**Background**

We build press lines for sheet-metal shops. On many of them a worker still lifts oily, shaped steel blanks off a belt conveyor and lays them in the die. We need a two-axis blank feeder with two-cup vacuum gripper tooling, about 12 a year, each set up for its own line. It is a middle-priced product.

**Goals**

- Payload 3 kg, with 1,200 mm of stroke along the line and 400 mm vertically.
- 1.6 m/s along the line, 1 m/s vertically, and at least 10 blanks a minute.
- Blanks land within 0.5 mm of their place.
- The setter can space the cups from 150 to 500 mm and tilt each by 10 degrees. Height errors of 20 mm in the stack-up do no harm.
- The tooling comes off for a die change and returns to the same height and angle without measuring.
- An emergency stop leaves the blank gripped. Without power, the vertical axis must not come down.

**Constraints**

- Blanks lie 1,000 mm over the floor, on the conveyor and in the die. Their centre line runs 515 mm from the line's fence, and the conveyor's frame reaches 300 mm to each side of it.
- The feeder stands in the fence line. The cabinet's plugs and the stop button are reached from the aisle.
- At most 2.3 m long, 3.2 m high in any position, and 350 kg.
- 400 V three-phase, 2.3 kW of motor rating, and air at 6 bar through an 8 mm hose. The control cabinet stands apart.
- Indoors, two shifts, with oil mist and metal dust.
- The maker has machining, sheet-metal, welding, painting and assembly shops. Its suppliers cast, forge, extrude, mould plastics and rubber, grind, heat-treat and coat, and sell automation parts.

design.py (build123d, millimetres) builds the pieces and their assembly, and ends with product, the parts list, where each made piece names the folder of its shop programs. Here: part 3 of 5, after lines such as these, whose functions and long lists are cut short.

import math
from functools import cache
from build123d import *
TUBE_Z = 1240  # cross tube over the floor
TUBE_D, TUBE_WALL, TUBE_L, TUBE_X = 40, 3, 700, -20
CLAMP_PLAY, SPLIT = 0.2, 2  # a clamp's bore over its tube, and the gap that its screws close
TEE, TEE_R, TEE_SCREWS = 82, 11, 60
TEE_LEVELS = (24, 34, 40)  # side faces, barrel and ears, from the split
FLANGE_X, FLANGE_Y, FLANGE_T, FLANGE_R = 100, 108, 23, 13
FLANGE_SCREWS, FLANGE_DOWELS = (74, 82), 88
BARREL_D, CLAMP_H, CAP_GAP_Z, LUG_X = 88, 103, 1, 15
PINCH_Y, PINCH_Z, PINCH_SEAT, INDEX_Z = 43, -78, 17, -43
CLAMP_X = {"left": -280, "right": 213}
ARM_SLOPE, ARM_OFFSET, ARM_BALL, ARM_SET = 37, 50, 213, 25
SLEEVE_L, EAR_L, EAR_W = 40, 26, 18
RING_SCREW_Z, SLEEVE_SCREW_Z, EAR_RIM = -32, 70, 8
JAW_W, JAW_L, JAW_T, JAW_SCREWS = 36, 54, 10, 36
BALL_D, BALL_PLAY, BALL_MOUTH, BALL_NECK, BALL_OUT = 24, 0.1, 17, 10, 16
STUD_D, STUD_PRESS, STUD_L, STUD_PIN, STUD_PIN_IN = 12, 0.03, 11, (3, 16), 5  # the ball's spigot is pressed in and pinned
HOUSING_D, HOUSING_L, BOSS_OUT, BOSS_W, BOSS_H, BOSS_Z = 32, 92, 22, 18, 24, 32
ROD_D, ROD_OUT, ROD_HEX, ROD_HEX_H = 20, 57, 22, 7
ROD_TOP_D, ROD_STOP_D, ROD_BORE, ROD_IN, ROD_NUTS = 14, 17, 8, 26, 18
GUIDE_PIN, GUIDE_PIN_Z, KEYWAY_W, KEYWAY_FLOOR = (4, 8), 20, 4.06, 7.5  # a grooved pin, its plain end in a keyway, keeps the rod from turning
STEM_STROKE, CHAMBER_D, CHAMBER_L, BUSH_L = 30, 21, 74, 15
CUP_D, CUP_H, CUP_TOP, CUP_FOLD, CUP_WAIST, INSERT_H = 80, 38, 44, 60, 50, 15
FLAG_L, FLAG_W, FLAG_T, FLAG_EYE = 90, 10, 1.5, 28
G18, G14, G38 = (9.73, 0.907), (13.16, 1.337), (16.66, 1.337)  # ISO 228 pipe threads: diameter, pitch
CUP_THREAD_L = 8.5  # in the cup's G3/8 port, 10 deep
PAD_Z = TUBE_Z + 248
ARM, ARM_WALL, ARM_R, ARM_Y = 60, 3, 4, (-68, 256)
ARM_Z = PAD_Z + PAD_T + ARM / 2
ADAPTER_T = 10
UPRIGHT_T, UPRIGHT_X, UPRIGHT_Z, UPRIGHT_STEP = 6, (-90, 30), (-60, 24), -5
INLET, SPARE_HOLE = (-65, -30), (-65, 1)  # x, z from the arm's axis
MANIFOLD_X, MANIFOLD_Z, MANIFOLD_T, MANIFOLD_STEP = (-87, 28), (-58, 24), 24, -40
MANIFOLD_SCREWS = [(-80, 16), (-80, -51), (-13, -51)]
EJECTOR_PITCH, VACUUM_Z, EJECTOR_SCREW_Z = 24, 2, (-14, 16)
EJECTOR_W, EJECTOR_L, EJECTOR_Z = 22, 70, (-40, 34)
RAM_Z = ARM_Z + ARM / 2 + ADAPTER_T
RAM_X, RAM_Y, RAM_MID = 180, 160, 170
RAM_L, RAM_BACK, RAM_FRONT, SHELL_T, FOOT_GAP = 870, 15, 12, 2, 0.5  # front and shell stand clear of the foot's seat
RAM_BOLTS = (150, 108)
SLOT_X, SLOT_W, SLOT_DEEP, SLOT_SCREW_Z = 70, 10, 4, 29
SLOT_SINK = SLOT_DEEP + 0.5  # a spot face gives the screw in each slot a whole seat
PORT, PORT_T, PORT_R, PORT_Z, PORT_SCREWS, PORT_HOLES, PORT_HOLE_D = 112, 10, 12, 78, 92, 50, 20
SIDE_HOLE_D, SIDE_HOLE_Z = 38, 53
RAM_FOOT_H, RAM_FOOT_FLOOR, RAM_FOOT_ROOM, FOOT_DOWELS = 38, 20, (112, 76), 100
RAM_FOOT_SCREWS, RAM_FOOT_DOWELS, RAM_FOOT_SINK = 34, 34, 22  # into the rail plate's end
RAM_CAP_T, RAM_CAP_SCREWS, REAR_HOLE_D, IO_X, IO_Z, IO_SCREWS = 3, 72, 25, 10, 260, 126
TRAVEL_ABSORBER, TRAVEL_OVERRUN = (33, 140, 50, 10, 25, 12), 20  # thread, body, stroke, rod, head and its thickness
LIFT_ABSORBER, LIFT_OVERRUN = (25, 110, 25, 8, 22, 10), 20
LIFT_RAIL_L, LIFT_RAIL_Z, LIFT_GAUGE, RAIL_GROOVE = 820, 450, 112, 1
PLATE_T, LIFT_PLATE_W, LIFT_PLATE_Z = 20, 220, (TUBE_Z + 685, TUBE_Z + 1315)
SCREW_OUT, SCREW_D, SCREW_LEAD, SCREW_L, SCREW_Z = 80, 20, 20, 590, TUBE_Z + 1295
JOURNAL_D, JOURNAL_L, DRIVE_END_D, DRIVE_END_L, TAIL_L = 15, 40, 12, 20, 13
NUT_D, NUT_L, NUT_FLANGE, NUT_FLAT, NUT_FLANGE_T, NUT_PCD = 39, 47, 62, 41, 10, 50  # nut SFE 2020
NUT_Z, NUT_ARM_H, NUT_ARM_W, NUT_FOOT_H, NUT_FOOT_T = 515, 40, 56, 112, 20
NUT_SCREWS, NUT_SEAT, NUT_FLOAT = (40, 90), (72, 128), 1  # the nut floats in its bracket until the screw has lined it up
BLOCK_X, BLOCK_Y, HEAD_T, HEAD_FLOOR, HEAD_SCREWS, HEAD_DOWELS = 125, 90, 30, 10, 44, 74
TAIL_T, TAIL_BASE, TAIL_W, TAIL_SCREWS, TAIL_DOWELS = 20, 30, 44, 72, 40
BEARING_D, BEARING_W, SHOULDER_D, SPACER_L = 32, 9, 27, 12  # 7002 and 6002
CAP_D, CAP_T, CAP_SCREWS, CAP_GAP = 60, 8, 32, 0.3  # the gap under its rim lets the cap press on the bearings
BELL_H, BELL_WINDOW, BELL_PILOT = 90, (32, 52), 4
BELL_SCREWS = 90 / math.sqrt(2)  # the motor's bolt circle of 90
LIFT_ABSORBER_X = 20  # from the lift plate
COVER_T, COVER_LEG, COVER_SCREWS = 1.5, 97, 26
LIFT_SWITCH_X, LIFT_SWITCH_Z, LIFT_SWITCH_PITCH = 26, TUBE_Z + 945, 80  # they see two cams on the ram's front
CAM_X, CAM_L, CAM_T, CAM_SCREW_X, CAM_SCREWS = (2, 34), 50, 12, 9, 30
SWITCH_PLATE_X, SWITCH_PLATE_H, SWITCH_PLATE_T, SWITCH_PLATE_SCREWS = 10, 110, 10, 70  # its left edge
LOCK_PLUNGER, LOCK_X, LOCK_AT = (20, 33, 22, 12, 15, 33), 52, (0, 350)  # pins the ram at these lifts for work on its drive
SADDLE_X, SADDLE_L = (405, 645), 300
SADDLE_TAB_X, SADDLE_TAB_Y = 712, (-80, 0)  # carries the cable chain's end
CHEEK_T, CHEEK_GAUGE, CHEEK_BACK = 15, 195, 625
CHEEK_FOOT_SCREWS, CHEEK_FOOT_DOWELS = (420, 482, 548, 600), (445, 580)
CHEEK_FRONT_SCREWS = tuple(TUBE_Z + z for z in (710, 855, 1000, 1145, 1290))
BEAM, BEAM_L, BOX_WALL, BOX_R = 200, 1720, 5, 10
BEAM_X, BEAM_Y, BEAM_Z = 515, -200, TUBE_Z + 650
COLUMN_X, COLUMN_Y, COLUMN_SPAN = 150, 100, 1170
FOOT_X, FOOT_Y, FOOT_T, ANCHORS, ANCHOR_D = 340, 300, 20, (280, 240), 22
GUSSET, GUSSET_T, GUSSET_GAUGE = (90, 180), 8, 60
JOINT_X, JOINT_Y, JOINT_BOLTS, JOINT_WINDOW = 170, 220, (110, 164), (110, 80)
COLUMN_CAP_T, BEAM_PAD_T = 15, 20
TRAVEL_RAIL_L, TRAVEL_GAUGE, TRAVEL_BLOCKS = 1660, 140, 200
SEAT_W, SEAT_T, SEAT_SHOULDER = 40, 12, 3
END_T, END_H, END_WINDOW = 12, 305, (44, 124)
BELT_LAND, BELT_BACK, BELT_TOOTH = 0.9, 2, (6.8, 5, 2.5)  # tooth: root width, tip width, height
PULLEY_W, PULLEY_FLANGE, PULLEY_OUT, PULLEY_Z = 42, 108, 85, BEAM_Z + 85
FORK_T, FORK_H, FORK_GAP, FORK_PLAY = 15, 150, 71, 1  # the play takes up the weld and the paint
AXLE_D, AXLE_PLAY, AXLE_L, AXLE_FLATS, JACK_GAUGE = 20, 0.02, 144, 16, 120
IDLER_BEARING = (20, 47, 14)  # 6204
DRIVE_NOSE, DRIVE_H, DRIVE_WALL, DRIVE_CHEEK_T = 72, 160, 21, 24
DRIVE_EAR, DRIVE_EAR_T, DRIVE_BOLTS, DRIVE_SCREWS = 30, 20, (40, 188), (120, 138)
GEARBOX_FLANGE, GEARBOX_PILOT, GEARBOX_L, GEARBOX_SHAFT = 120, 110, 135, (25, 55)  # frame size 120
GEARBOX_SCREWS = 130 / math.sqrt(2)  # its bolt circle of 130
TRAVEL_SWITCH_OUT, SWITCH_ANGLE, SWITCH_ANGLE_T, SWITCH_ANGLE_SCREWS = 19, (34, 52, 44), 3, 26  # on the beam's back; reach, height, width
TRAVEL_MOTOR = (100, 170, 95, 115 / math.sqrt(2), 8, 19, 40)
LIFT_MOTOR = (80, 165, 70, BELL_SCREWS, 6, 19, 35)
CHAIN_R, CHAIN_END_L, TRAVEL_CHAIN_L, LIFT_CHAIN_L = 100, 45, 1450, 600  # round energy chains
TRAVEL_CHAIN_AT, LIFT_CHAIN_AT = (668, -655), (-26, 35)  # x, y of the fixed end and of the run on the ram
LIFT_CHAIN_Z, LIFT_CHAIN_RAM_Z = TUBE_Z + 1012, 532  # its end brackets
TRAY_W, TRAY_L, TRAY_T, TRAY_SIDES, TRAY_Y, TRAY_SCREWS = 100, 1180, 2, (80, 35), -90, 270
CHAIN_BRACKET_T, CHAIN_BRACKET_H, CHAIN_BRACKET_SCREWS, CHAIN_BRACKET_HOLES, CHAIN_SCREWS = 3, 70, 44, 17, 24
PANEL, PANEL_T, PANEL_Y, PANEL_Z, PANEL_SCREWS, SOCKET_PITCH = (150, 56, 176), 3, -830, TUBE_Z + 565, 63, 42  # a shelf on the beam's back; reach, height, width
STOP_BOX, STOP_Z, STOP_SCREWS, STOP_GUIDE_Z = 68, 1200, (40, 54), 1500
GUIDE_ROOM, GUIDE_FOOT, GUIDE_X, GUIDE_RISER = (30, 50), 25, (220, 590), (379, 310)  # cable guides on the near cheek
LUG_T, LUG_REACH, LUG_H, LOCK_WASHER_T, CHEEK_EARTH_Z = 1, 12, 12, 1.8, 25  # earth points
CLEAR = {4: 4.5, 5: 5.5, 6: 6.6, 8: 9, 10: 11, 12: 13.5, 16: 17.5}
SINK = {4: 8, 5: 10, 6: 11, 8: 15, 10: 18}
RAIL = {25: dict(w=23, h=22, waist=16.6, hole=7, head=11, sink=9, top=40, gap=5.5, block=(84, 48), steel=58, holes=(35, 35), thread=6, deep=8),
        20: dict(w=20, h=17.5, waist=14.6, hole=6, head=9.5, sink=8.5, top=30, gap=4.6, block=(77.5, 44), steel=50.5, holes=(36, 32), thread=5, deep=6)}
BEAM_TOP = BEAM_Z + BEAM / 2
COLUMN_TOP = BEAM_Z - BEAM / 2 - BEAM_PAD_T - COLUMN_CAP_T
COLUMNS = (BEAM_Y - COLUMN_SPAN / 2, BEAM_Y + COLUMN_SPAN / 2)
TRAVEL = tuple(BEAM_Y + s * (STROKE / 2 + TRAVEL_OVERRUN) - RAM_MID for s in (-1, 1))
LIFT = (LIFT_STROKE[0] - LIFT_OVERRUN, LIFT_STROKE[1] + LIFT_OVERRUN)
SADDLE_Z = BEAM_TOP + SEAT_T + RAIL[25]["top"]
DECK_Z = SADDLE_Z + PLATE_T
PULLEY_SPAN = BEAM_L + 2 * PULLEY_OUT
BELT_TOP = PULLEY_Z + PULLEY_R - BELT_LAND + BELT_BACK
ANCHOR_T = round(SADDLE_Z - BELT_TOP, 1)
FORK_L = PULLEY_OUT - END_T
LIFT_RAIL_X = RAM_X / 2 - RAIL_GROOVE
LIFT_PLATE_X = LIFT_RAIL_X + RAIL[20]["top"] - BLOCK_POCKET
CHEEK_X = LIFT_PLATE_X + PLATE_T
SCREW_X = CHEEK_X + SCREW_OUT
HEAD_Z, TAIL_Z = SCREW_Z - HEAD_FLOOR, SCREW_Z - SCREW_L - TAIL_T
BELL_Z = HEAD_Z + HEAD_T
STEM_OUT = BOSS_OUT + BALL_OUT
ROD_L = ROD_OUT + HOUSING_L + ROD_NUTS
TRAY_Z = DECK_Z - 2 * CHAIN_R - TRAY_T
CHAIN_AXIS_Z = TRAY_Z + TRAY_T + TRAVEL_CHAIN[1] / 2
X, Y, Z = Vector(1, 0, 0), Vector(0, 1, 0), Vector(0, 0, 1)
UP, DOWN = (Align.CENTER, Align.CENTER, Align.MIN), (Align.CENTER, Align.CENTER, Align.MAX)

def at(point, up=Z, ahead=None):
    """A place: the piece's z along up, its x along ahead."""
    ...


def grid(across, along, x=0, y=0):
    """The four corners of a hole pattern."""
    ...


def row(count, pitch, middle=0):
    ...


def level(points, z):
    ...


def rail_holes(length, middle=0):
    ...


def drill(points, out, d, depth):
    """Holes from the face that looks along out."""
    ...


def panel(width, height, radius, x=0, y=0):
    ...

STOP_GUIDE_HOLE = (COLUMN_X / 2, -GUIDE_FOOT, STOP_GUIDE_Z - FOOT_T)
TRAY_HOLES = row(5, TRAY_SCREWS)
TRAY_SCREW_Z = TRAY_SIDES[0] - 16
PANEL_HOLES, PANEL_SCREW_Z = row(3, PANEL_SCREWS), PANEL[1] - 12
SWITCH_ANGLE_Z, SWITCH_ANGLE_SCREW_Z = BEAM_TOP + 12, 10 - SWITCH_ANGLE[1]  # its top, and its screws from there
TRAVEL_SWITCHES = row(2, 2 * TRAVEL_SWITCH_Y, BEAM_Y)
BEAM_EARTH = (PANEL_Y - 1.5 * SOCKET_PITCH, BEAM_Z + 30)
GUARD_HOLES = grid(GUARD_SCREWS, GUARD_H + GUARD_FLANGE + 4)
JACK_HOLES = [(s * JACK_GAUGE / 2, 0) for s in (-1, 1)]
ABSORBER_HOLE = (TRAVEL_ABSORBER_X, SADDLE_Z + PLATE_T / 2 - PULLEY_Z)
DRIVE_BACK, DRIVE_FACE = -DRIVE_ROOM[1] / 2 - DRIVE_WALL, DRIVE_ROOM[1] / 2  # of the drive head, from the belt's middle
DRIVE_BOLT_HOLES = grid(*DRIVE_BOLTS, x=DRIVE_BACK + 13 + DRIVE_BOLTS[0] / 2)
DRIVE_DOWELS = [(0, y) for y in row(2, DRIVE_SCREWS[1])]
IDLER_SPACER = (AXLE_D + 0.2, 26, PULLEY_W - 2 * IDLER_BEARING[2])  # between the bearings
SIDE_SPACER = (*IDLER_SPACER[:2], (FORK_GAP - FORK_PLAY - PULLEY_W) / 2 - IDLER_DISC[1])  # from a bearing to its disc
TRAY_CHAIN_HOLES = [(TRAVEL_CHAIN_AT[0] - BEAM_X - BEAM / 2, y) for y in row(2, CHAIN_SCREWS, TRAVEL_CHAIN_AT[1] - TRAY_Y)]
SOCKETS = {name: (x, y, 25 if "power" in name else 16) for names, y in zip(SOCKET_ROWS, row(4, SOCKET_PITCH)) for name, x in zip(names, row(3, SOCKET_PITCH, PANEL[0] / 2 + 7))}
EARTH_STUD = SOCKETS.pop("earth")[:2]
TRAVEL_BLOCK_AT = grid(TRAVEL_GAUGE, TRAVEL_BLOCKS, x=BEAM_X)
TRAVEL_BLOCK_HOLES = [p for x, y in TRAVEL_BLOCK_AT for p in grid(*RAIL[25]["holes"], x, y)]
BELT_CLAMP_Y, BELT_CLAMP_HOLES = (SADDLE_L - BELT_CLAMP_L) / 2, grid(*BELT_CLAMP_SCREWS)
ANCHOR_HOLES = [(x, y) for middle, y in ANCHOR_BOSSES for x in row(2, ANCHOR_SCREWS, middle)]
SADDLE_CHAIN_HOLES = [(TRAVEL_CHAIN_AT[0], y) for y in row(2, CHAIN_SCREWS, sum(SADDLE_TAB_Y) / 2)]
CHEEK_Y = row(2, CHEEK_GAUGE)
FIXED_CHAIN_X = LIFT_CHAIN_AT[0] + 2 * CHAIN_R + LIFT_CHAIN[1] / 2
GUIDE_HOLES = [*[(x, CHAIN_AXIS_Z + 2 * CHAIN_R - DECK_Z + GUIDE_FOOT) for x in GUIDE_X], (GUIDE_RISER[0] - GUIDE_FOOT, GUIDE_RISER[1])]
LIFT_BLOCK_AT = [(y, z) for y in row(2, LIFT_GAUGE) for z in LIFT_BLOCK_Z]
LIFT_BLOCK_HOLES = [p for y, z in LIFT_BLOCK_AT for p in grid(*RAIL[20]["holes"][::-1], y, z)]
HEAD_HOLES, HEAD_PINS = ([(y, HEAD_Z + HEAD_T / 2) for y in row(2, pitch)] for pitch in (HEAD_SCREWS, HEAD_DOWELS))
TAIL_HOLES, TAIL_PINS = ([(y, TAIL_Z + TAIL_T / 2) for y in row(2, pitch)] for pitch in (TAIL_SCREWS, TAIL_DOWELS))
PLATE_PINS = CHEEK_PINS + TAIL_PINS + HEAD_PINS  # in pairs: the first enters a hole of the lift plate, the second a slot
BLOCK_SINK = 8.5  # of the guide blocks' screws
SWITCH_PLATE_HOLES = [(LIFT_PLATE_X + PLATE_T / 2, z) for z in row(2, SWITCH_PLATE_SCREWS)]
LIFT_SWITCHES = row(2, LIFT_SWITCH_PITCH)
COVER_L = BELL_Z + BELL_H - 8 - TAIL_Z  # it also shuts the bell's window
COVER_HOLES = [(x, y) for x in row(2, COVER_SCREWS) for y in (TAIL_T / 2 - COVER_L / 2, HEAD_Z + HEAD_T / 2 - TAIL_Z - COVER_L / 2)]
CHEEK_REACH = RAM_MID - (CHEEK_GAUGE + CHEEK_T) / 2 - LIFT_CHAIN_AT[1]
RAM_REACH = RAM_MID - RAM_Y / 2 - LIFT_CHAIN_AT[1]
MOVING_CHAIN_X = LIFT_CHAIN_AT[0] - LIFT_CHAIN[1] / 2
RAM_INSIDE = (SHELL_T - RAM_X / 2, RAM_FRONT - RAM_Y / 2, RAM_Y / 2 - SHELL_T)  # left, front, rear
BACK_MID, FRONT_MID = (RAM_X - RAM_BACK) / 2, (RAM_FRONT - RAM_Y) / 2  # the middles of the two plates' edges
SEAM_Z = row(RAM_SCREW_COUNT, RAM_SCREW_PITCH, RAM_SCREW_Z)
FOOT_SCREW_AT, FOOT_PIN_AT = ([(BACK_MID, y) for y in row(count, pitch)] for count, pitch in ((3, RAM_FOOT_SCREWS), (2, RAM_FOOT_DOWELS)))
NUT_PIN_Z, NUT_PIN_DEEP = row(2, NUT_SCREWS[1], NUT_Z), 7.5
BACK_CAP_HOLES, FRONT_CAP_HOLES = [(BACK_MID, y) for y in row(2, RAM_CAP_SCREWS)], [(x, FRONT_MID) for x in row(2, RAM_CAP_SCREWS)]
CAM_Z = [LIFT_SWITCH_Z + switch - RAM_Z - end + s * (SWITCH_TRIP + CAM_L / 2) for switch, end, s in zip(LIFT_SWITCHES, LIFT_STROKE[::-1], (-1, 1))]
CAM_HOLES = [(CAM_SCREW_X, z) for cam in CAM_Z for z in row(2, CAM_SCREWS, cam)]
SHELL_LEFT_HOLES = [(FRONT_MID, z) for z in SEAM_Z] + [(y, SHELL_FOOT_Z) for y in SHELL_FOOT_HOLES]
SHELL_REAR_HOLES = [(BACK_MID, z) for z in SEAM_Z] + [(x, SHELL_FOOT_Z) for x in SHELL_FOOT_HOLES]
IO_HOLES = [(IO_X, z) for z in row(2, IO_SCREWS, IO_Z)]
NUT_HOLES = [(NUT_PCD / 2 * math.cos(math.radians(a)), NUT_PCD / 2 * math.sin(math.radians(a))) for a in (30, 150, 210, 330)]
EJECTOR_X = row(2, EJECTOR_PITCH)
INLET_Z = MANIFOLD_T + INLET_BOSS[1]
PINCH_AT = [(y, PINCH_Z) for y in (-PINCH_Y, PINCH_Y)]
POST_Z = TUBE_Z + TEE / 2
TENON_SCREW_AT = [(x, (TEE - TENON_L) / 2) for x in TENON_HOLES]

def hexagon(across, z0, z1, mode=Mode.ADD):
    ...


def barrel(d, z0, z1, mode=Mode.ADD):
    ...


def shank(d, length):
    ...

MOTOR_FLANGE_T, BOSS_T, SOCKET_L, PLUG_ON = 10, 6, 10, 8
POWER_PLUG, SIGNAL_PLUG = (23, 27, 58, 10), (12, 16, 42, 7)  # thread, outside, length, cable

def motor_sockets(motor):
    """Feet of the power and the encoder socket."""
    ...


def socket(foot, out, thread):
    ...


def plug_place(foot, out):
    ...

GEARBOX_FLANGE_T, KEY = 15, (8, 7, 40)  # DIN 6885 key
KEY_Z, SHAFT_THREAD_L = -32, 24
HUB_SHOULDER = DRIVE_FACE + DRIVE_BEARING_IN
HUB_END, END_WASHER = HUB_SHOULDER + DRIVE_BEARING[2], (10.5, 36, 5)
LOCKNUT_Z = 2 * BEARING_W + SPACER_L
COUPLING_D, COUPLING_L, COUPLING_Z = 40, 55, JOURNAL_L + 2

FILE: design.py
@cache
def make_coupling():
    """Backlash-free jaw coupling with two clamp hubs."""
    hub = 21
    with BuildPart() as coupling:
        barrel(COUPLING_D, 0, hub)
        barrel(COUPLING_D - 2, hub, COUPLING_L - hub)
        barrel(COUPLING_D, COUPLING_L - hub, COUPLING_L)
        barrel(DRIVE_END_D, 0, hub, Mode.SUBTRACT)
        barrel(LIFT_MOTOR[5], COUPLING_L - 24, COUPLING_L, Mode.SUBTRACT)
        for z in (7, COUPLING_L - 7):
            with Locations((0, COUPLING_D / 4, z)):
                Box(1.5, COUPLING_D / 2, 14, mode=Mode.SUBTRACT)
            drill([(COUPLING_D / 2, 14, z)], X, 8, 13)
    return coupling.part


SWITCH_L, SWITCH_GAP = 60, 1.5  # the gap is set by the thread


@cache
def make_proximity_switch():
    """z = 0 is the sensing face; an M12 plug screws on the far end."""
    with BuildPart() as switch:
        barrel(10.5, 0, 2)
        barrel(12, 2, SWITCH_L)
    return switch.part


@cache
def make_chain_end(size):
    """End bracket of a round energy chain, slit like the chain so that leads are laid in with their plugs on; the chain leaves along x, and the foot looks toward -z."""
    width, height, bore, chain = size
    with BuildPart() as end:
        with Locations((0, 0, -height / 2)):
            Box(CHAIN_END_L, width, height / 2, align=UP)
        Cylinder(chain / 2 + 3, CHAIN_END_L, rotation=(0, 90, 0))
        drill([(CHAIN_END_L / 2, 0, 0)], X, bore, CHAIN_END_L)
        Box(CHAIN_END_L, POWER_PLUG[3] + 0.5, height, align=UP, mode=Mode.SUBTRACT)
        drill([(x, 0, -height / 2) for x in row(2, CHAIN_SCREWS)], -Z, 5, height / 2)
    return end.part


SOCKET_TAIL, SOCKET_THREAD_L = 18, 10


@cache
def make_panel_socket(thread, face):
    """z = 0 lies on the panel's back, so that the socket comes away with its lead."""
    front = SOCKET_THREAD_L + 12
    with BuildPart() as body:
        barrel(thread - 2, -SOCKET_TAIL, -4)
        hexagon(thread + 4, -4, 0)
        barrel(thread, 0, SOCKET_THREAD_L)
        barrel(face, SOCKET_THREAD_L, front)
        barrel(face - 3, front - 10, front, Mode.SUBTRACT)
        with Locations((face / 2 - 1.5, 0, front - 10)):
            Box(2, 2, 10, align=UP)  # key
        barrel(thread / 2 - 0.5, -SOCKET_TAIL, 6 - SOCKET_TAIL, Mode.SUBTRACT)
    return body.part


@cache
def make_air_bulkhead():
    with BuildPart() as body:
        barrel(14, -SOCKET_TAIL, -5)
        hexagon(19, -5, 0)
        barrel(16, 0, SOCKET_THREAD_L)
        barrel(14, SOCKET_THREAD_L, 18)
        barrel(8.2, -SOCKET_TAIL, 18, Mode.SUBTRACT)
    return body.part


@cache
def make_grommet():
    with BuildPart() as grommet:
        barrel(REAR_HOLE_D, -SHELL_T, 0)
        barrel(REAR_HOLE_D + 6, 0, 2)
        barrel(REAR_HOLE_D + 2, -SHELL_T - 2, -SHELL_T)  # the lip that snaps in
        barrel(REAR_HOLE_D - 6, -SHELL_T - 2, 2, Mode.SUBTRACT)
    return grommet.part


@cache
def make_cable_guide():
    """A loop that opens for the leads, which run along x; origin under its screw."""
    (across, out), width = GUIDE_ROOM, 12
    with BuildPart() as guide:
        Box(width, 16, 3, align=UP)
        extrude(Plane.YZ * panel(across + 4, out + 3.5, 2, -GUIDE_FOOT, (out + 3.5) / 2), amount=width / 2, both=True)
        with Locations((0, -8, 0)):
            Box(width, 4, 3, align=UP)
        extrude(Plane.YZ * panel(across, out, 1, -GUIDE_FOOT, out / 2 + 1.5), amount=width, both=True, mode=Mode.SUBTRACT)
        drill([(0, 0, 3)], Z, CLEAR[5], 3)
    return guide.part


@cache
def make_earth_lug():
    """Ring terminal with an upright barrel."""
    with BuildPart() as lug:
        with BuildSketch():
            with Locations((LUG_REACH / 2, 0)):
                SlotCenterToCenter(LUG_REACH, 10)
            Circle(5.3 / 2, mode=Mode.SUBTRACT)
        extrude(amount=LUG_T)
        with Locations((LUG_REACH, 0, 0)):
            Cylinder(3, LUG_H, align=UP)
        drill([(LUG_REACH, 0, LUG_H)], Z, 4.2, LUG_H - 3)
    return lug.part


STOP_BOX_H, STOP_SOCKET = 53, (0, STOP_BOX / 2, 25)


@cache
def make_stop_box():
    holes = grid(*STOP_SCREWS)[::3]
    with BuildPart() as box:
        extrude(panel(STOP_BOX, STOP_BOX, 6), amount=STOP_BOX_H)
        barrel(29.5, STOP_BOX_H, STOP_BOX_H + 11)
        barrel(16.1, 25, STOP_BOX_H + 11, Mode.SUBTRACT)
        barrel(20.1, 25, 36, Mode.SUBTRACT)
        socket(STOP_SOCKET, Y, SIGNAL_PLUG[0])
        drill(level(holes, STOP_BOX_H), Z, CLEAR[4], STOP_BOX_H)
        drill(level(holes, STOP_BOX_H), Z, SINK[4], STOP_BOX_H - 5)
    return box.part


@cache
def make_stop_button():
    with BuildPart() as button:
        barrel(40, STOP_BOX_H + 20, STOP_BOX_H + 39)
        fillet(button.edges().sort_by(Axis.Z)[-1], 9)
        barrel(16, 30, STOP_BOX_H + 20)
        barrel(20, 30, 36)
    return button.part


IO_W, IO_L, IO_T = 30, 140, 24
IO_PORTS = [((0, y, IO_T), Z) for y in (-22, 22)] + [((0, -IO_L / 2, IO_T / 2), -Y)]


@cache
def make_io_block():
    with BuildPart() as block:
        extrude(panel(IO_W, IO_L, 4), amount=IO_T)
        for foot, out in IO_PORTS:
            socket(foot, out, SIGNAL_PLUG[0])
        drill([(0, y, IO_T) for y in row(2, IO_SCREWS)], Z, CLEAR[4], IO_T)
        drill([(0, y, IO_T) for y in row(2, IO_SCREWS)], Z, SINK[4], IO_T - 10)
    return block.part


EJECTOR_SOCKET, EJECTOR_FOOT, PORT_RING = (0, EJECTOR_Z[1], 20), 22, (7, 1.5)


@cache
def make_ejector():
    """Compact ejector with suction, blow-off and non-return valves, filter and vacuum switch; z = 0 lies on the manifold."""
    (low, top), supply = EJECTOR_Z, INLET[1]
    with BuildPart() as ejector:
        extrude(panel(EJECTOR_W, top - low, 2, y=(low + top) / 2), amount=EJECTOR_L)
        with Locations((0, supply, EJECTOR_L)):
            Cylinder(8, 16, align=UP)  # silencer
        with Locations((0, top, 52)):
            Box(EJECTOR_W - 4, 16, 30)  # valves and switch
        socket(EJECTOR_SOCKET, Y, SIGNAL_PLUG[0])
        screws = [(0, y, EJECTOR_L) for y in EJECTOR_SCREW_Z]
        drill(screws, Z, CLEAR[4], EJECTOR_L)
        drill(screws, Z, SINK[4], EJECTOR_L - EJECTOR_FOOT)
        ports = [(0, supply, 0), (0, VACUUM_Z, 0)]
        drill(ports, -Z, PORT_RING[0] + 2 * PORT_RING[1] + 0.2, 1.2)
        drill(ports, -Z, 6, 14)
    return ejector.part


ELBOW_AXIS, ELBOW_REACH, FITTING_L, HOSE_D = 15.5, 23.5, 21, 8


@cache
def make_elbow(thread, across, length):
    with BuildPart() as elbow:
        shank(thread, length)
        hexagon(across, 0, 5)
        barrel(13, 5, ELBOW_AXIS)
        with Locations(at((0, 0, ELBOW_AXIS), X)):
            Sphere(7.5)
            Cylinder(7.5, ELBOW_REACH - 2.5, align=UP)
            Cylinder(6, ELBOW_REACH, align=UP)
        barrel(5.6, -length, ELBOW_AXIS, Mode.SUBTRACT)
        drill([(ELBOW_REACH, 0, ELBOW_AXIS)], X, 5, ELBOW_REACH + 1)
        drill([(ELBOW_REACH, 0, ELBOW_AXIS)], X, HOSE_D + 0.2, 18.5)
    return elbow.part


@cache
def make_straight_fitting():
    with BuildPart() as fitting:
        shank(G18[0], 6)
        hexagon(14, 0, 5)
        barrel(13.8, 5, FITTING_L - 2.5)
        barrel(12, 5, FITTING_L)
        barrel(6, -6, FITTING_L, Mode.SUBTRACT)
        barrel(HOSE_D + 0.2, 2.5, FITTING_L, Mode.SUBTRACT)
    return fitting.part


@cache
def make_screw_plug():
    with BuildPart() as plug:
        shank(G18[0], 6)
        barrel(14, 0, 3)
        hexagon(5, -2, 3, Mode.SUBTRACT)
    return plug.part


@cache
def make_plunger_body(size):
    thread, length, across, pin, travel, _ = size
    with BuildPart() as body:
        shank(thread, length)
        hexagon(across, 0, thread / 2)
        barrel(pin + 0.03, -length, thread / 2, Mode.SUBTRACT)
        barrel(pin + 3.06, -10 - travel, -2, Mode.SUBTRACT)
    return body.part


@cache
def make_plunger_pin(size):
    thread, length, _, d, travel, knob = size
    with BuildPart() as pin:
        barrel(knob, thread / 2 + 0.3, thread / 2 + 33)
        fillet(pin.edges().sort_by(Axis.Z)[-1], 8)
        shank(d - 0.03, length + travel)
        barrel(d - 0.03, 0, thread / 2 + 1)
        barrel(d + 3, -10 - travel, -2 - travel)
    return pin.part


@cache
def make_cup_insert():
    """Vulcanised into the cup; G3/8, 10 deep."""
    with BuildPart() as insert:
        hexagon(22, -INSERT_H, 0)
        barrel(18, -INSERT_H - 2, -INSERT_H)
        barrel(CUP_TOP - 8, -INSERT_H - 6, -INSERT_H - 2)
        barrel(G38[0], -10, 0, Mode.SUBTRACT)
        barrel(ROD_BORE, -INSERT_H - 6, 0, Mode.SUBTRACT)
    return insert.part


@cache
def make_cup():
    """One and a half folds; z = 0 is the top of the rubber."""
    top, fold, waist, lip, floor = CUP_TOP / 2, CUP_FOLD / 2, CUP_WAIST / 2, CUP_D / 2, -11
    with BuildPart() as cup:
        with BuildSketch(Plane.XZ):
            with BuildLine():
                Polyline((top - 3, floor), (ROD_BORE / 2, floor), (ROD_BORE / 2, -6), (top - 4, -6), (top - 4, -2), (9, -2), (9, 0), (top - 2, 0))
                RadiusArc((top - 2, 0), (top, -2), 2)
                Line((top, -2), (top + 0.5, -5))
                RadiusArc((top + 0.5, -5), (fold, -15), 22)
                RadiusArc((fold, -15), (fold - 1, -18), 2.5)
                Line((fold - 1, -18), (waist, -20.5))
                RadiusArc((waist, -20.5), (lip, 1 - CUP_H), 45)
                Polyline((lip, 1 - CUP_H), (lip, -CUP_H), (lip - 2, -CUP_H))
                RadiusArc((lip - 2, -CUP_H), (waist - 4, -21), -60)
                Polyline((waist - 4, -21), (fold - 3.5, -16), (top - 3, floor))
            make_face()
        revolve(axis=Axis.Z)
        with Locations((0, 0, floor)):
            with PolarLocations(12, 8):
                Box(10, 3, 2, align=DOWN)  # ribs that drain the oil
    return cup.part


LINE_GAP = 8  # the air hose and the bus cable, side by side


@cache
def make_cable_tie():
    with BuildPart() as tie:
        with BuildSketch():
            SlotCenterToCenter(LINE_GAP, HOSE_D + 2.2)
            with Locations((LINE_GAP / 2 + 8.5, 0)):
                Rectangle(9, 4.5)
            SlotCenterToCenter(LINE_GAP, HOSE_D + 0.2, mode=Mode.SUBTRACT)
        extrude(amount=1.8, both=True)
    return tie.part


# ---------------------------------------------------------------- Where every copy stands

def on(place, points, out=Z):
    """Places at points of the piece that stands at place."""
    return [place * at(p, out) for p in points]


def absorber(size, contact, way):
    """Its head, with the rod out, stands at contact."""
    return at(Vector(contact) - way * (size[2] + size[5]), way)


AT = {}
ENDS = (BEAM_Y - BEAM_L / 2, BEAM_Y + BEAM_L / 2)
DRIVE, IDLER = (Vector(BEAM_X, y, PULLEY_Z) for y in row(2, PULLEY_SPAN, BEAM_Y))

# Frame
AT["Foot"] = [Pos(BEAM_X, y, 0) for y in COLUMNS]
AT["Near column"], AT["Far column"] = ([Pos(BEAM_X, y, FOOT_T)] for y in COLUMNS)
AT["Gusset"] = [at((BEAM_X + s * COLUMN_X / 2, y + s * GUSSET_T / 2, FOOT_T), -s * Y, s * X) for column in COLUMNS for s in (-1, 1) for y in row(2, GUSSET_GAUGE, column)]
AT["Column cap"] = [Pos(BEAM_X, y, COLUMN_TOP) for y in COLUMNS]
AT["Beam pad"] = [p * Pos(0, 0, COLUMN_CAP_T) for p in AT["Column cap"]]
AT["Beam washer"] = [p for cap in AT["Column cap"] for p in on(cap, level(grid(*JOINT_BOLTS), 0), -Z)]
AT["Beam bolt"] = [p * Pos(0, 0, 3) for p in AT["Beam washer"]]
AT["Beam"] = [Pos(BEAM_X, BEAM_Y, BEAM_Z)]
AT["Rail seat"] = [at((BEAM_X + s * TRAVEL_GAUGE / 2, BEAM_Y, BEAM_TOP), Z, -s * Y) for s in (-1, 1)]
AT["End plate"] = [at((BEAM_X, y, PULLEY_Z), -Y) for y in (ENDS[0], ENDS[1] + END_T)]
AT["Idler cheek"] = [at(IDLER - X * (FORK_GAP / 2 + FORK_T), X), at(IDLER + X * FORK_GAP / 2, X)]

# Travel axis
AT["Travel rail"] = [p * Pos(0, 0, SEAT_T) for p in AT["Rail seat"]]
AT["Travel rail screw"] = [p for rail in AT["Travel rail"] for p in on(rail, [(x, 0, RAIL[25]["h"] - RAIL[25]["sink"]) for x in rail_holes(TRAVEL_RAIL_L)])]
AT["Travel block"] = [at((x, RAM_MID + y, BEAM_TOP + SEAT_T), Z, Y) for x, y in TRAVEL_BLOCK_AT]
AT["Drive head"] = [DRIVE_HEAD := at(DRIVE, X, -Y)]
AT["Drive head screw"] = on(DRIVE_HEAD, [(DRIVE_EAR_T - FORK_L, y, z) for z, y in DRIVE_BOLT_HOLES], X)
AT["Drive dowel"] = on(DRIVE_HEAD, level(DRIVE_DOWELS, DRIVE_FACE - 10))
AT["Drive cheek"] = [DRIVE_HEAD * Pos(0, 0, DRIVE_FACE)]
AT["Drive cheek screw"] = on(AT["Drive cheek"][0], level(grid(*DRIVE_SCREWS), DRIVE_CHEEK_T))
GEARBOX = at(DRIVE + X * (DRIVE_FACE + DRIVE_CHEEK_T), X)
AT["Gearbox"] = AT["Gearbox output"] = AT["Gearbox input"] = [GEARBOX]
AT["Gearbox screw"] = on(GEARBOX, level(grid(GEARBOX_SCREWS, GEARBOX_SCREWS), 8.5 - DRIVE_CHEEK_T), -Z)
AT["Gearbox nut"] = on(GEARBOX, level(grid(GEARBOX_SCREWS, GEARBOX_SCREWS), GEARBOX_FLANGE_T))
AT["Pulley key"] = [GEARBOX * at((GEARBOX_SHAFT[0] / 2 - 4, 0, KEY_Z), X)]
AT["Drive pulley"] = [at(DRIVE, X)]
AT["Drive bearing inner ring"] = AT["Drive bearing outer ring"] = [at(DRIVE + X * s * HUB_SHOULDER, s * X) for s in (-1, 1)]
AT["Pulley washer"] = [at(DRIVE - X * HUB_END, -X)]
AT["Pulley screw"] = [AT["Pulley washer"][0] * Pos(0, 0, END_WASHER[2])]
AT["Travel motor"] = AT["Travel rotor"] = [GEARBOX * Pos(0, 0, GEARBOX_L)]
AT["Travel motor screw"] = on(AT["Travel motor"][0], level(grid(TRAVEL_MOTOR[3], TRAVEL_MOTOR[3]), MOTOR_FLANGE_T))
AT["Idler pulley"] = [at(IDLER, X)]
AT["Idler axle"] = [at(IDLER, X)]
AT["Idler bearing inner ring"] = AT["Idler bearing outer ring"] = [at(IDLER + X * s * (PULLEY_W / 2 - IDLER_BEARING[2]), s * X) for s in (-1, 1)]
AT["Idler spacer"] = [at(IDLER - X * IDLER_SPACER[2] / 2, X)]
AT["Side spacer"] = [at(IDLER + X * s * PULLEY_W / 2, s * X) for s in (-1, 1)]
AT["Idler disc"] = [p * Pos(0, 0, SIDE_SPACER[2]) for p in AT["Side spacer"]]
JACK_L = 110
AT["Jack rod"] = [at((BEAM_X + x, ENDS[1], PULLEY_Z), -Y) for x, _ in JACK_HOLES]
AT["Jack locknut"] = [at((BEAM_X + x, ENDS[1] + END_T, PULLEY_Z), Y, Z) for x, _ in JACK_HOLES]
AT["Inner jack nut"], AT["Outer jack nut"] = ([at(IDLER + X * x + Y * s * AXLE_FLATS / 2, s * Y, Z) for x, _ in JACK_HOLES] for s in (-1, 1))
AT["Belt"] = [at((BEAM_X, BEAM_Y, PULLEY_Z), X)]
AT["Pulley guard"] = [at((BEAM_X, ENDS[1] + END_T, PULLEY_Z), Y, Z)]
AT["Guard screw"] = on(AT["Pulley guard"][0], [(x, y, COVER_T) for y, x in GUARD_HOLES])
ABSORBER_AXIS = Vector(BEAM_X + ABSORBER_HOLE[0], 0, PULLEY_Z + ABSORBER_HOLE[1])
AT["Travel absorber"] = AT["Travel absorber rod"] = [absorber(TRAVEL_ABSORBER, ABSORBER_AXIS + Y * (RAM_MID + end + s * SADDLE_L / 2), -s * Y) for end, s in zip(TRAVEL, (-1, 1))]
AT["Ring nut"] = [place for y, s in zip(ENDS, (-1, 1)) for place in (at(ABSORBER_AXIS + Y * y, -s * Y), at(ABSORBER_AXIS + Y * (y + s * END_T), s * Y))]
AT["Switch angle"] = [Pos(BEAM_X + BEAM / 2, y, SWITCH_ANGLE_Z) for y in TRAVEL_SWITCHES]
AT["Switch angle screw"] = [p for angle in AT["Switch angle"] for p in on(angle, [(SWITCH_ANGLE_T, y, SWITCH_ANGLE_SCREW_Z) for y in row(2, SWITCH_ANGLE_SCREWS)], X)]
AT["Travel switch"] = [angle * at((TRAVEL_SWITCH_OUT, 0, SADDLE_Z - SWITCH_GAP - SWITCH_ANGLE_Z), -Z) for angle in AT["Switch angle"]]
AT["Travel switch nut"] = [angle * at((TRAVEL_SWITCH_OUT, 0, z), way) for angle in AT["Switch angle"] for z, way in ((0, Z), (-SWITCH_ANGLE_T, -Z))]

# Cable ways on the frame
AT["Chain tray"] = [TRAY := Pos(BEAM_X + BEAM / 2, TRAY_Y, TRAY_Z)]
AT["Tray screw"] = on(TRAY, [(TRAY_T, y, TRAY_SCREW_Z) for y in TRAY_HOLES], X)
AT["Tray chain screw"] = on(TRAY, level(TRAY_CHAIN_HOLES, 0), -Z)
AT["Travel chain end"] = [at((*TRAVEL_CHAIN_AT, CHAIN_AXIS_Z), Z, Y), at((TRAVEL_CHAIN_AT[0], RAM_MID + sum(SADDLE_TAB_Y) / 2, CHAIN_AXIS_Z + 2 * CHAIN_R), Z, Y)]
AT["Socket panel"] = [SOCKET_PANEL := Pos(BEAM_X + BEAM / 2, PANEL_Y, PANEL_Z)]
AT["Panel screw"] = on(SOCKET_PANEL, [(PANEL_T, y, PANEL_SCREW_Z) for y in PANEL_HOLES], X)
AT["Power socket"] = on(SOCKET_PANEL, [(x, y, PANEL_T) for x, y, d in SOCKETS.values() if d > 16], -Z)
AT["Signal socket"] = on(SOCKET_PANEL, [(x, y, PANEL_T) for name, (x, y, d) in SOCKETS.items() if d == 16 and name != "air"], -Z)
AT["Air bulkhead"] = on(SOCKET_PANEL, [(*SOCKETS["air"][:2], PANEL_T)], -Z)
AT["Power socket nut"] = on(SOCKET_PANEL, [(x, y, 0) for x, y, d in SOCKETS.values() if d > 16], -Z)
AT["Socket nut"] = on(SOCKET_PANEL, [(x, y, 0) for x, y, d in SOCKETS.values() if d == 16], -Z)
# The line's fence runs from column to column, so the stop box and the panel face the aisle
AT["Stop box"] = AT["Stop button"] = [at((BEAM_X + COLUMN_X / 2, COLUMNS[0], STOP_Z), X)]
AT["Stop plug"] = [AT["Stop box"][0] * plug_place(STOP_SOCKET, Y)]
AT["Stop box screw"] = on(AT["Stop box"][0], level(grid(*STOP_SCREWS)[::3], 5))

# Carriage
AT["Saddle"] = [SADDLE := Pos(0, RAM_MID, SADDLE_Z)]
AT["Travel block screw"] = on(SADDLE, level(TRAVEL_BLOCK_HOLES, PLATE_T - 6.5))
AT["Belt anchor"] = [at((BEAM_X, RAM_MID + s * BELT_CLAMP_Y, SADDLE_Z - ANCHOR_T), Z, s * X) for s in (-1, 1)]
AT["Belt clamp"] = [Pos(BEAM_X, RAM_MID + s * BELT_CLAMP_Y, BELT_TOP - BELT_BACK) for s in (-1, 1)]
AT["Belt clamp screw"] = [p for anchor in AT["Belt anchor"] for p in on(anchor, level(BELT_CLAMP_HOLES, ANCHOR_T - 6.5))]
AT["Anchor screw"] = on(SADDLE, level(ANCHOR_HOLES, PLATE_T - 8.5))
AT["Saddle chain screw"] = on(SADDLE, level(SADDLE_CHAIN_HOLES, 5.5), -Z)
AT["Cheek"] = [at((0, RAM_MID + y + CHEEK_T / 2, DECK_Z), -Y) for y in CHEEK_Y]
AT["Cheek foot screw"] = on(SADDLE, [(x, y, 8.5) for x in CHEEK_FOOT_SCREWS for y in CHEEK_Y], -Z)
AT["Saddle dowel"] = on(SADDLE, [(x, y, PLATE_T - 10) for y in CHEEK_Y for x in CHEEK_FOOT_DOWELS])
AT["Lift plate"] = [at((LIFT_PLATE_X, RAM_MID, LIFT_PLATE_Z[0]), X)]
AT["Cheek front screw"] = [at((LIFT_PLATE_X, RAM_MID + y, z), -X) for y in CHEEK_Y for z in CHEEK_FRONT_SCREWS]
AT["Plate dowel"] = [at((CHEEK_X - 10, RAM_MID + y, z), X) for y, z in PLATE_PINS]
AT["Lift block"] = [at((LIFT_RAIL_X, RAM_MID + y, z), X, Z) for y, z in LIFT_BLOCK_AT]
AT["Lift block screw"] = [at((CHEEK_X - BLOCK_SINK, RAM_MID + y, z), X) for y, z in LIFT_BLOCK_HOLES]
AT["Tail block screw"] = [at((CHEEK_X + TAIL_BASE, RAM_MID + y, z), X) for y, z in TAIL_HOLES]
AT["Bearing block screw"] = [at((LIFT_PLATE_X + 10.5, RAM_MID + y, z), -X) for y, z in HEAD_HOLES]
AT["Switch plate"] = [SWITCH_PLATE := at((0, RAM_MID - LIFT_PLATE_W / 2, LIFT_SWITCH_Z), -Y)]

AT["Switch plate screw"] = on(SWITCH_PLATE, level(SWITCH_PLATE_HOLES, SWITCH_PLATE_T))
AT["Lift switch"] = [at((LIFT_SWITCH_X, RAM_MID - RAM_Y / 2 - CAM_T - SWITCH_GAP, LIFT_SWITCH_Z + z), -Y) for z in LIFT_SWITCHES]
AT["Lift switch nut"] = on(SWITCH_PLATE, [(LIFT_SWITCH_X, z, SWITCH_PLATE_T) for z in LIFT_SWITCHES])
AT["Switch plug"] = [p * Pos(0, 0, SWITCH_L - PLUG_ON) for p in AT["Travel switch"] + AT["Lift switch"]]
AT["Lock body"] = on(SWITCH_PLATE, [(LOCK_X, 0, SWITCH_PLATE_T)])
AT["Lock pin"] = [AT["Lock body"][0] * Pos(0, 0, LOCK_PLUNGER[4])]  # drawn back, in its rest position
AT["Cable guide"] = [AT["Near column"][0] * at(STOP_GUIDE_HOLE, X, Z), *[AT["Cheek"][0] * at((*hole, CHEEK_T), Z, way) for hole, way in zip(GUIDE_HOLES, (X, X, Y))]]
AT["Cable guide screw"] = [p * Pos(0, 0, 3) for p in AT["Cable guide"]]

# Earth: two lugs on the panel's stud, one on the beam, one on the near cheek
STUD = SOCKET_PANEL * at((*EARTH_STUD, PANEL_T), Z, -Y)
EARTH_POINTS = [at((BEAM_X + BEAM / 2, *BEAM_EARTH), X, -Y), AT["Cheek"][0] * at((CHEEK_BACK, CHEEK_EARTH_Z, CHEEK_T / 2), X, -Y)]
AT["Earth lug"] = [STUD, STUD * at((0, 0, LUG_T), Z, -X), *EARTH_POINTS]
AT["Earth washer"] = [p * Pos(0, 0, LUG_T) for p in AT["Earth lug"][1:]]
AT["Earth stud"] = [AT["Earth washer"][0] * Pos(0, 0, LOCK_WASHER_T)]
AT["Earth screw"] = [p * Pos(0, 0, LOCK_WASHER_T) for p in AT["Earth washer"][1:]]
AT["Earth nut"] = on(SOCKET_PANEL, [(*EARTH_STUD, -k * 4.7) for k in (0, 1)], -Z)


# Lift drive
def on_screw(z):
    return Pos(SCREW_X, RAM_MID, z)


AT["Bearing block"], AT["Tail block"], AT["Ball screw"] = [on_screw(HEAD_Z)], [on_screw(TAIL_Z)], [on_screw(SCREW_Z)]
AT["Thrust bearing inner ring"] = AT["Thrust bearing outer ring"] = [on_screw(SCREW_Z + k * BEARING_W) for k in (0, 1)]
AT["Tail bearing inner ring"] = AT["Tail bearing outer ring"] = [on_screw(SCREW_Z - SCREW_L - BEARING_W)]
AT["Circlip"] = [on_screw(SCREW_Z - SCREW_L - BEARING_W - 1.05)]
AT["Screw spacer"], AT["Locknut"], AT["Coupling"] = ([on_screw(SCREW_Z + z)] for z in (2 * BEARING_W, LOCKNUT_Z, COUPLING_Z))
AT["Bearing cap"], AT["Motor bell"] = [on_screw(BELL_Z + CAP_GAP)], [on_screw(BELL_Z)]
AT["Bearing cap screw"] = on(AT["Bearing cap"][0], level(grid(CAP_SCREWS, CAP_SCREWS), CAP_T))
AT["Bell screw"] = on(on_screw(HEAD_Z), level(grid(BELL_SCREWS, BELL_SCREWS), 6.5), -Z)
AT["Lift motor"] = AT["Lift rotor"] = [on_screw(BELL_Z + BELL_H)]
AT["Lift motor screw"] = on(AT["Lift motor"][0], level(grid(BELL_SCREWS, BELL_SCREWS), MOTOR_FLANGE_T))
AT["Lift absorber"] = AT["Lift absorber rod"] = [absorber(LIFT_ABSORBER, (CHEEK_X + LIFT_ABSORBER_X, RAM_MID, RAM_Z + NUT_Z + end + s * NUT_ARM_H / 2), -s * Z) for end, s in zip(LIFT, (-1, 1))]
AT["Lift absorber nut"] = [at((CHEEK_X + LIFT_ABSORBER_X, RAM_MID, z), way, Y) for z, way in ((TAIL_Z + TAIL_T, Z), (HEAD_Z, -Z))]
AT["Screw cover"] = [at((CHEEK_X + BLOCK_X + COVER_T, RAM_MID, TAIL_Z + COVER_L / 2), -X, -Y)]
AT["Cover screw"] = on(AT["Screw cover"][0], level(COVER_HOLES, 0), -Z)
AT["Power plug"] = [AT[name][0] * plug_place(motor_sockets(motor)[0], X) for name, motor in (("Travel motor", TRAVEL_MOTOR), ("Lift motor", LIFT_MOTOR))]
AT["Encoder plug"] = [AT[name][0] * plug_place(motor_sockets(motor)[1], X) for name, motor in (("Travel motor", TRAVEL_MOTOR), ("Lift motor", LIFT_MOTOR))]

# Ram
AT["Ram"] = AT["Ram front"] = AT["Ram foot"] = [RAM := Pos(0, RAM_MID, RAM_Z)]
AT["Ram foot screw"] = on(RAM, level(FOOT_SCREW_AT, RAM_FOOT_SINK), -Z)
AT["Ram foot dowel"] = on(RAM, level(FOOT_PIN_AT, RAM_FOOT_H - 10))
AT["Ram front screw"] = on(RAM, [(BACK_MID, -RAM_Y / 2, z) for z in SEAM_Z], -Y)
AT["Ram shell"] = [RAM * at((0, 0, RAM_L / 2), Y)]
AT["Shell screw"] = on(RAM, [(-RAM_X / 2, y, z) for y, z in SHELL_LEFT_HOLES], -X) + on(RAM, [(x, RAM_Y / 2, z) for x, z in SHELL_REAR_HOLES], Y)
AT["Clinch nut"] = on(RAM, [(x, RAM_INSIDE[2], z) for x, z in IO_HOLES], -Y)
AT["Ram cap"] = [RAM * Pos(0, 0, RAM_L)]
AT["Ram cap screw"] = on(RAM, level(BACK_CAP_HOLES + FRONT_CAP_HOLES, RAM_L + RAM_CAP_T))
AT["Lift cam"] = on(RAM, [(0, -RAM_Y / 2, z) for z in CAM_Z], -Y)
AT["Cam screw"] = on(RAM, [(x, -RAM_Y / 2 - CAM_T, z) for x, z in CAM_HOLES], -Y)
AT["Lift rail"] = [RAM * at((LIFT_RAIL_X, y, LIFT_RAIL_Z), X, Z) for y in row(2, LIFT_GAUGE)]
AT["Lift rail screw"] = [p for rail in AT["Lift rail"] for p in on(rail, [(x, 0, RAIL[20]["h"] - RAIL[20]["sink"]) for x in rail_holes(LIFT_RAIL_L)])]
AT["Nut bracket"] = [RAM * at((LIFT_RAIL_X, 0, NUT_Z), -Y)]
AT["Nut bracket screw"] = on(RAM, [(LIFT_RAIL_X + NUT_FOOT_T, y, z) for y, z in grid(*NUT_SCREWS, y=NUT_Z)], X)
AT["Nut bracket dowel"] = on(RAM, [(LIFT_RAIL_X - 7, 0, z) for z in NUT_PIN_Z], X)
AT["Ball nut"] = [on_screw(RAM_Z + NUT_Z - NUT_ARM_H / 2)]
AT["Ball nut screw"] = on(AT["Ball nut"][0], level(NUT_HOLES, -NUT_FLANGE_T), -Z)
AT["Port plate"] = [PORT_PLATE := RAM * at((0, -RAM_Y / 2, PORT_Z), -Y)]
AT["Port plate screw"] = on(PORT_PLATE, level(grid(PORT_SCREWS, PORT_SCREWS), PORT_T))
AT["Slot screw"] = on(RAM, [(x, SLOT_SINK - RAM_Y / 2, SLOT_SCREW_Z) for x in (-SLOT_X, SLOT_X)], -Y)
AT["Ram chain bracket"] = [RAM * at((MOVING_CHAIN_X, -RAM_Y / 2, LIFT_CHAIN_RAM_Z), -Y, -X)]
AT["Cheek chain bracket"] = [at((FIXED_CHAIN_X, LIFT_CHAIN_AT[1] + CHEEK_REACH, LIFT_CHAIN_Z), -Y)]
for side, reach in (("Ram", RAM_REACH), ("Cheek", CHEEK_REACH)):
    AT[f"{side} bracket screw"] = on(AT[f"{side} chain bracket"][0], [(CHAIN_BRACKET_HOLES, y, CHAIN_BRACKET_T) for y in row(2, CHAIN_BRACKET_SCREWS)])
    AT[f"{side} chain screw"] = on(AT[f"{side} chain bracket"][0], [(CHAIN_BRACKET_T, y, reach) for y in row(2, CHAIN_SCREWS)], X)
AT["Lift chain end"] = [at((LIFT_CHAIN_AT[0] + 2 * CHAIN_R, LIFT_CHAIN_AT[1], LIFT_CHAIN_Z), -X, Z), at((*LIFT_CHAIN_AT, RAM_Z + LIFT_CHAIN_RAM_Z), X, Z)]
AT["IO block"] = [IO_BLOCK := RAM * at((IO_X, RAM_Y / 2, IO_Z), Y, -X)]
AT["IO block screw"] = on(IO_BLOCK, [(0, y, 10) for y in row(2, IO_SCREWS)])
AT["IO plug"] = [IO_BLOCK * plug_place(foot, out) for foot, out in IO_PORTS]
AT["Ram grommet"] = on(RAM, [(IO_X, RAM_Y / 2, SIDE_HOLE_Z)], Y)
PORT_HOLE_Z = RAM_Z + PORT_Z - PORT_HOLES / 2
TIE_Z, LINE_BEND, TIE_ANGLE = (TUBE_Z + 436, TUBE_Z + 640), 44, 62  # the third tie sits in the lines' bend into the port plate
TIE_OUT = -Y.rotate(Axis.X, TIE_ANGLE)
AT["Cable tie"] = [*[at((*LIFT_CHAIN_AT, z), Z, -Y) for z in TIE_Z], at(Vector(*LIFT_CHAIN_AT, PORT_HOLE_Z) + (Y + Z + TIE_OUT) * LINE_BEND, Z.rotate(Axis.X, TIE_ANGLE), TIE_OUT)]

# Orange bracket and vacuum supply
AT["Adapter plate"] = [RAM * Pos(0, 0, -ADAPTER_T)]
AT["Adapter screw"] = on(RAM, level(grid(*RAM_BOLTS), -ADAPTER_T), -Z)
AT["Adapter dowel"] = on(RAM, [(x, 0, -6) for x in row(2, FOOT_DOWELS)])
AT["Bracket arm"], AT["Clamp pad"] = [Pos(0, 0, ARM_Z)], [Pos(0, 0, PAD_Z)]
AT["Upright plate"] = [at((0, ARM_Y[1] + UPRIGHT_T, ARM_Z), -Y)]
AT["Air manifold"] = [MANIFOLD := at((0, ARM_Y[1] + UPRIGHT_T + MANIFOLD_T, ARM_Z), -Y)]
AT["Manifold screw"] = on(MANIFOLD, level(MANIFOLD_SCREWS, 0), -Z)
AT["Gallery plug"] = on(MANIFOLD, [(MANIFOLD_X[1], INLET[1], 9)], X)
AT["Inlet elbow"] = [MANIFOLD * at((*INLET, INLET_Z), Z, -X)]
AT["Vacuum fitting"] = on(MANIFOLD, [(x, VACUUM_Z, MANIFOLD_T) for x in EJECTOR_X])
AT["Ejector"] = [MANIFOLD * at((x, 0, 0), -Z, -X) for x in EJECTOR_X]
AT["Ejector screw"] = [p for unit in AT["Ejector"] for p in on(unit, [(0, y, EJECTOR_FOOT) for y in EJECTOR_SCREW_Z])]
AT["Ejector seal"] = [p for unit in AT["Ejector"] for p in on(unit, [(0, y, 0.6) for y in (INLET[1], VACUUM_Z)])]
AT["Ejector plug"] = [unit * plug_place(EJECTOR_SOCKET, Y) for unit in AT["Ejector"]]

# Post and cross tube
AT["Flange clamp"] = [FLANGE := Pos(0, 0, PAD_Z)]
AT["Flange screw"] = on(FLANGE, level(grid(*FLANGE_SCREWS), -FLANGE_T), -Z)
AT["Flange dowel"] = on(FLANGE, [(0, y, -9) for y in row(2, FLANGE_DOWELS)])
AT["Clamp cap"] = [FLANGE * at((0, 0, -CLAMP_H), Z, -X)]
AT["Pinch screw"] = on(FLANGE, [(1 - LUG_X, y, z) for y, z in PINCH_AT], -X)
AT["Plunger nut"] = on(FLANGE, [(0, FLANGE_Y / 2, INDEX_Z)], Y)
AT["Plunger body"] = AT["Plunger pin"] = [AT["Plunger nut"][0] * Pos(0, 0, 8)]
AT["Post"] = [Pos(0, 0, POST_Z)]
AT["Tee front"], AT["Tee back"] = [at((0, 0, TUBE_Z), -Y)], [at((0, 0, TUBE_Z), Y, -X)]
AT["Tee screw"] = on(AT["Tee front"][0], level(grid(TEE_SCREWS, TEE_SCREWS), TEE_LEVELS[-1]))
AT["Tenon screw"] = on(AT["Tee back"][0], level(TENON_SCREW_AT, TEE_LEVELS[1] - 8.5))
AT["Cross tube"] = [at((TUBE_X, 0, TUBE_Z), X)]

# Side arms, stems and cups: the left copies first
AT["Cross clamp"] = [Pos(x, 0, TUBE_Z) * Rot(-ARM_SLOPE, 0, 0) for x in CLAMP_X.values()]
AT["Ring screw"] = [c * at((0, 0.5 - EAR_L / 2, RING_SCREW_Z), -Y) for c in AT["Cross clamp"]]
AT["Sleeve screw"] = [c * at((2.5 - EAR_L / 2, 0, SLEEVE_SCREW_Z), -X) for c in AT["Cross clamp"]]
ARM_WAY = Y.rotate(Axis.X, -ARM_SLOPE)
BALLS = [((c * Pos(0, ARM_BALL, ARM_OFFSET)).position, inward) for c, inward in zip(AT["Cross clamp"], (X, -X))]
AT["Side arm"] = [at(ball, -ARM_WAY, inward) for ball, inward in BALLS]
AT["Swivel cap"] = [at(ball, -inward, ARM_WAY) for ball, inward in BALLS]
AT["Swivel screw"] = [p for cap in AT["Swivel cap"] for p in on(cap, [(x, 0, SPLIT / 2 + JAW_T) for x in row(2, JAW_SCREWS)])]
AT["Ball stud"] = [at(ball + inward * BALL_OUT, -inward) for ball, inward in BALLS]
AT["Stem housing"] = AT["Lower bush"] = [at(ball + inward * STEM_OUT - Z * BOSS_Z, Z, -inward) for ball, inward in BALLS]
AT["Upper bush"] = [h * Pos(0, 0, CHAMBER_L) for h in AT["Stem housing"]]
AT["Stem spring"] = [h * Pos(0, 0, ROD_IN) for h in AT["Stem housing"]]
AT["Stem nut"], AT["Stem locknut"] = ([h * Pos(0, 0, HOUSING_L + z) for h in AT["Stem housing"]] for z in (0, 7))
AT["Stud pin"] = [h * at((BOSS_OUT - STUD_PIN_IN, -STUD_PIN[1] / 2, BOSS_Z), Y) for h in AT["Stem housing"]]
AT["Guide pin"] = [h * at((-HOUSING_D / 2, 0, GUIDE_PIN_Z), X) for h in AT["Stem housing"]]
AT["Stem rod"] = [h * at((0, 0, -ROD_OUT), Z, -X) for h in AT["Stem housing"]]
HOSE_WAY = X.rotate(Axis.Z, -65)
AT["Stem elbow"] = [at(r.position + Z * ROD_L, Z, HOSE_WAY) for r in AT["Stem rod"]]
AT["Cup insert"] = [r * Pos(0, 0, -FLAG_T) for r in AT["Stem rod"]]
AT["Sensor flag"], AT["Cup washer"] = ([p] for p in AT["Cup insert"])
AT["Cup seal"] = [p * Pos(0, 0, -(CUP_THREAD_L + 10) / 2) for p in AT["Cup insert"]]
AT["Cup"] = [p * Pos(0, 0, -INSERT_H) for p in AT["Cup insert"]]
GRIP = (AT["Cup"][0].position + AT["Cup"][1].position) / 2 - Z * CUP_H


# ---------------------------------------------------------------- Cable and hose routes

def xyz(v):
    return [round(u, 3) for u in Vector(v)]


def run(body, radius, *corners):
    """Straight lengths through the corners, bent to the radius at each."""
    p = [Vector(c) for c in corners]
    ways = [(b - a).normalized() for a, b in zip(p, p[1:])]
    points = [(p[0], ways[0])]
    for corner, before, after in zip(p[1:], ways, ways[1:]):
        setback = radius * math.tan(math.radians(before.get_angle(after)) / 2)
        points += [(corner - before * setback, before), (corner + after * setback, after)]
    return [[body, xyz(point), xyz(way)] for point, way in [*points, (p[-1], ways[-1])]]


def loop(bodies, start, places, end):
    """A free loop of hose through places (x, y, height over the cross tube), between two fixed points."""
    p = [Vector(start[1]), *[Vector(x, y, TUBE_Z + z) for x, y, z in places], Vector(end[1])]
    return [[bodies[2 * k >= len(places)], xyz(b), xyz((b - a).normalized() + (c - b).normalized())] for k, (a, b, c) in enumerate(zip(p, p[1:], p[2:]))]


def spot(name, k, *point):
    """A point of a copy."""
    return (AT[name][k] * Pos(*point)).position


# Lead: diameter, its place in the travel chain (across, up), and y of its lane on the carriage
LEADS = {"travel power": (10,), "travel encoder": (7,), "near switch": (4.5,), "far switch": (4.5,), "stop": (6,),
         "lift power": (10, (-7.5, 0), 58), "lift encoder": (7, (-1, 8.5), 48), "bus": (7, (-0.5, -8), LIFT_CHAIN_AT[1] + LINE_GAP / 2),
         "air": (HOSE_D, (8, -3), LIFT_CHAIN_AT[1] - LINE_GAP / 2), "lower switch": (4.5, (1.5, 0.5), 39), "upper switch": (4.5, (6.5, 6), 39),
         "earth": (4, (-7.2, 8), RAM_MID - CHEEK_GAUGE / 2)}
BEND = 3.3  # least bend radius, in diameters


def lane_z(lead):
    return CHAIN_AXIS_Z + 2 * CHAIN_R - LEADS[lead][1][1]
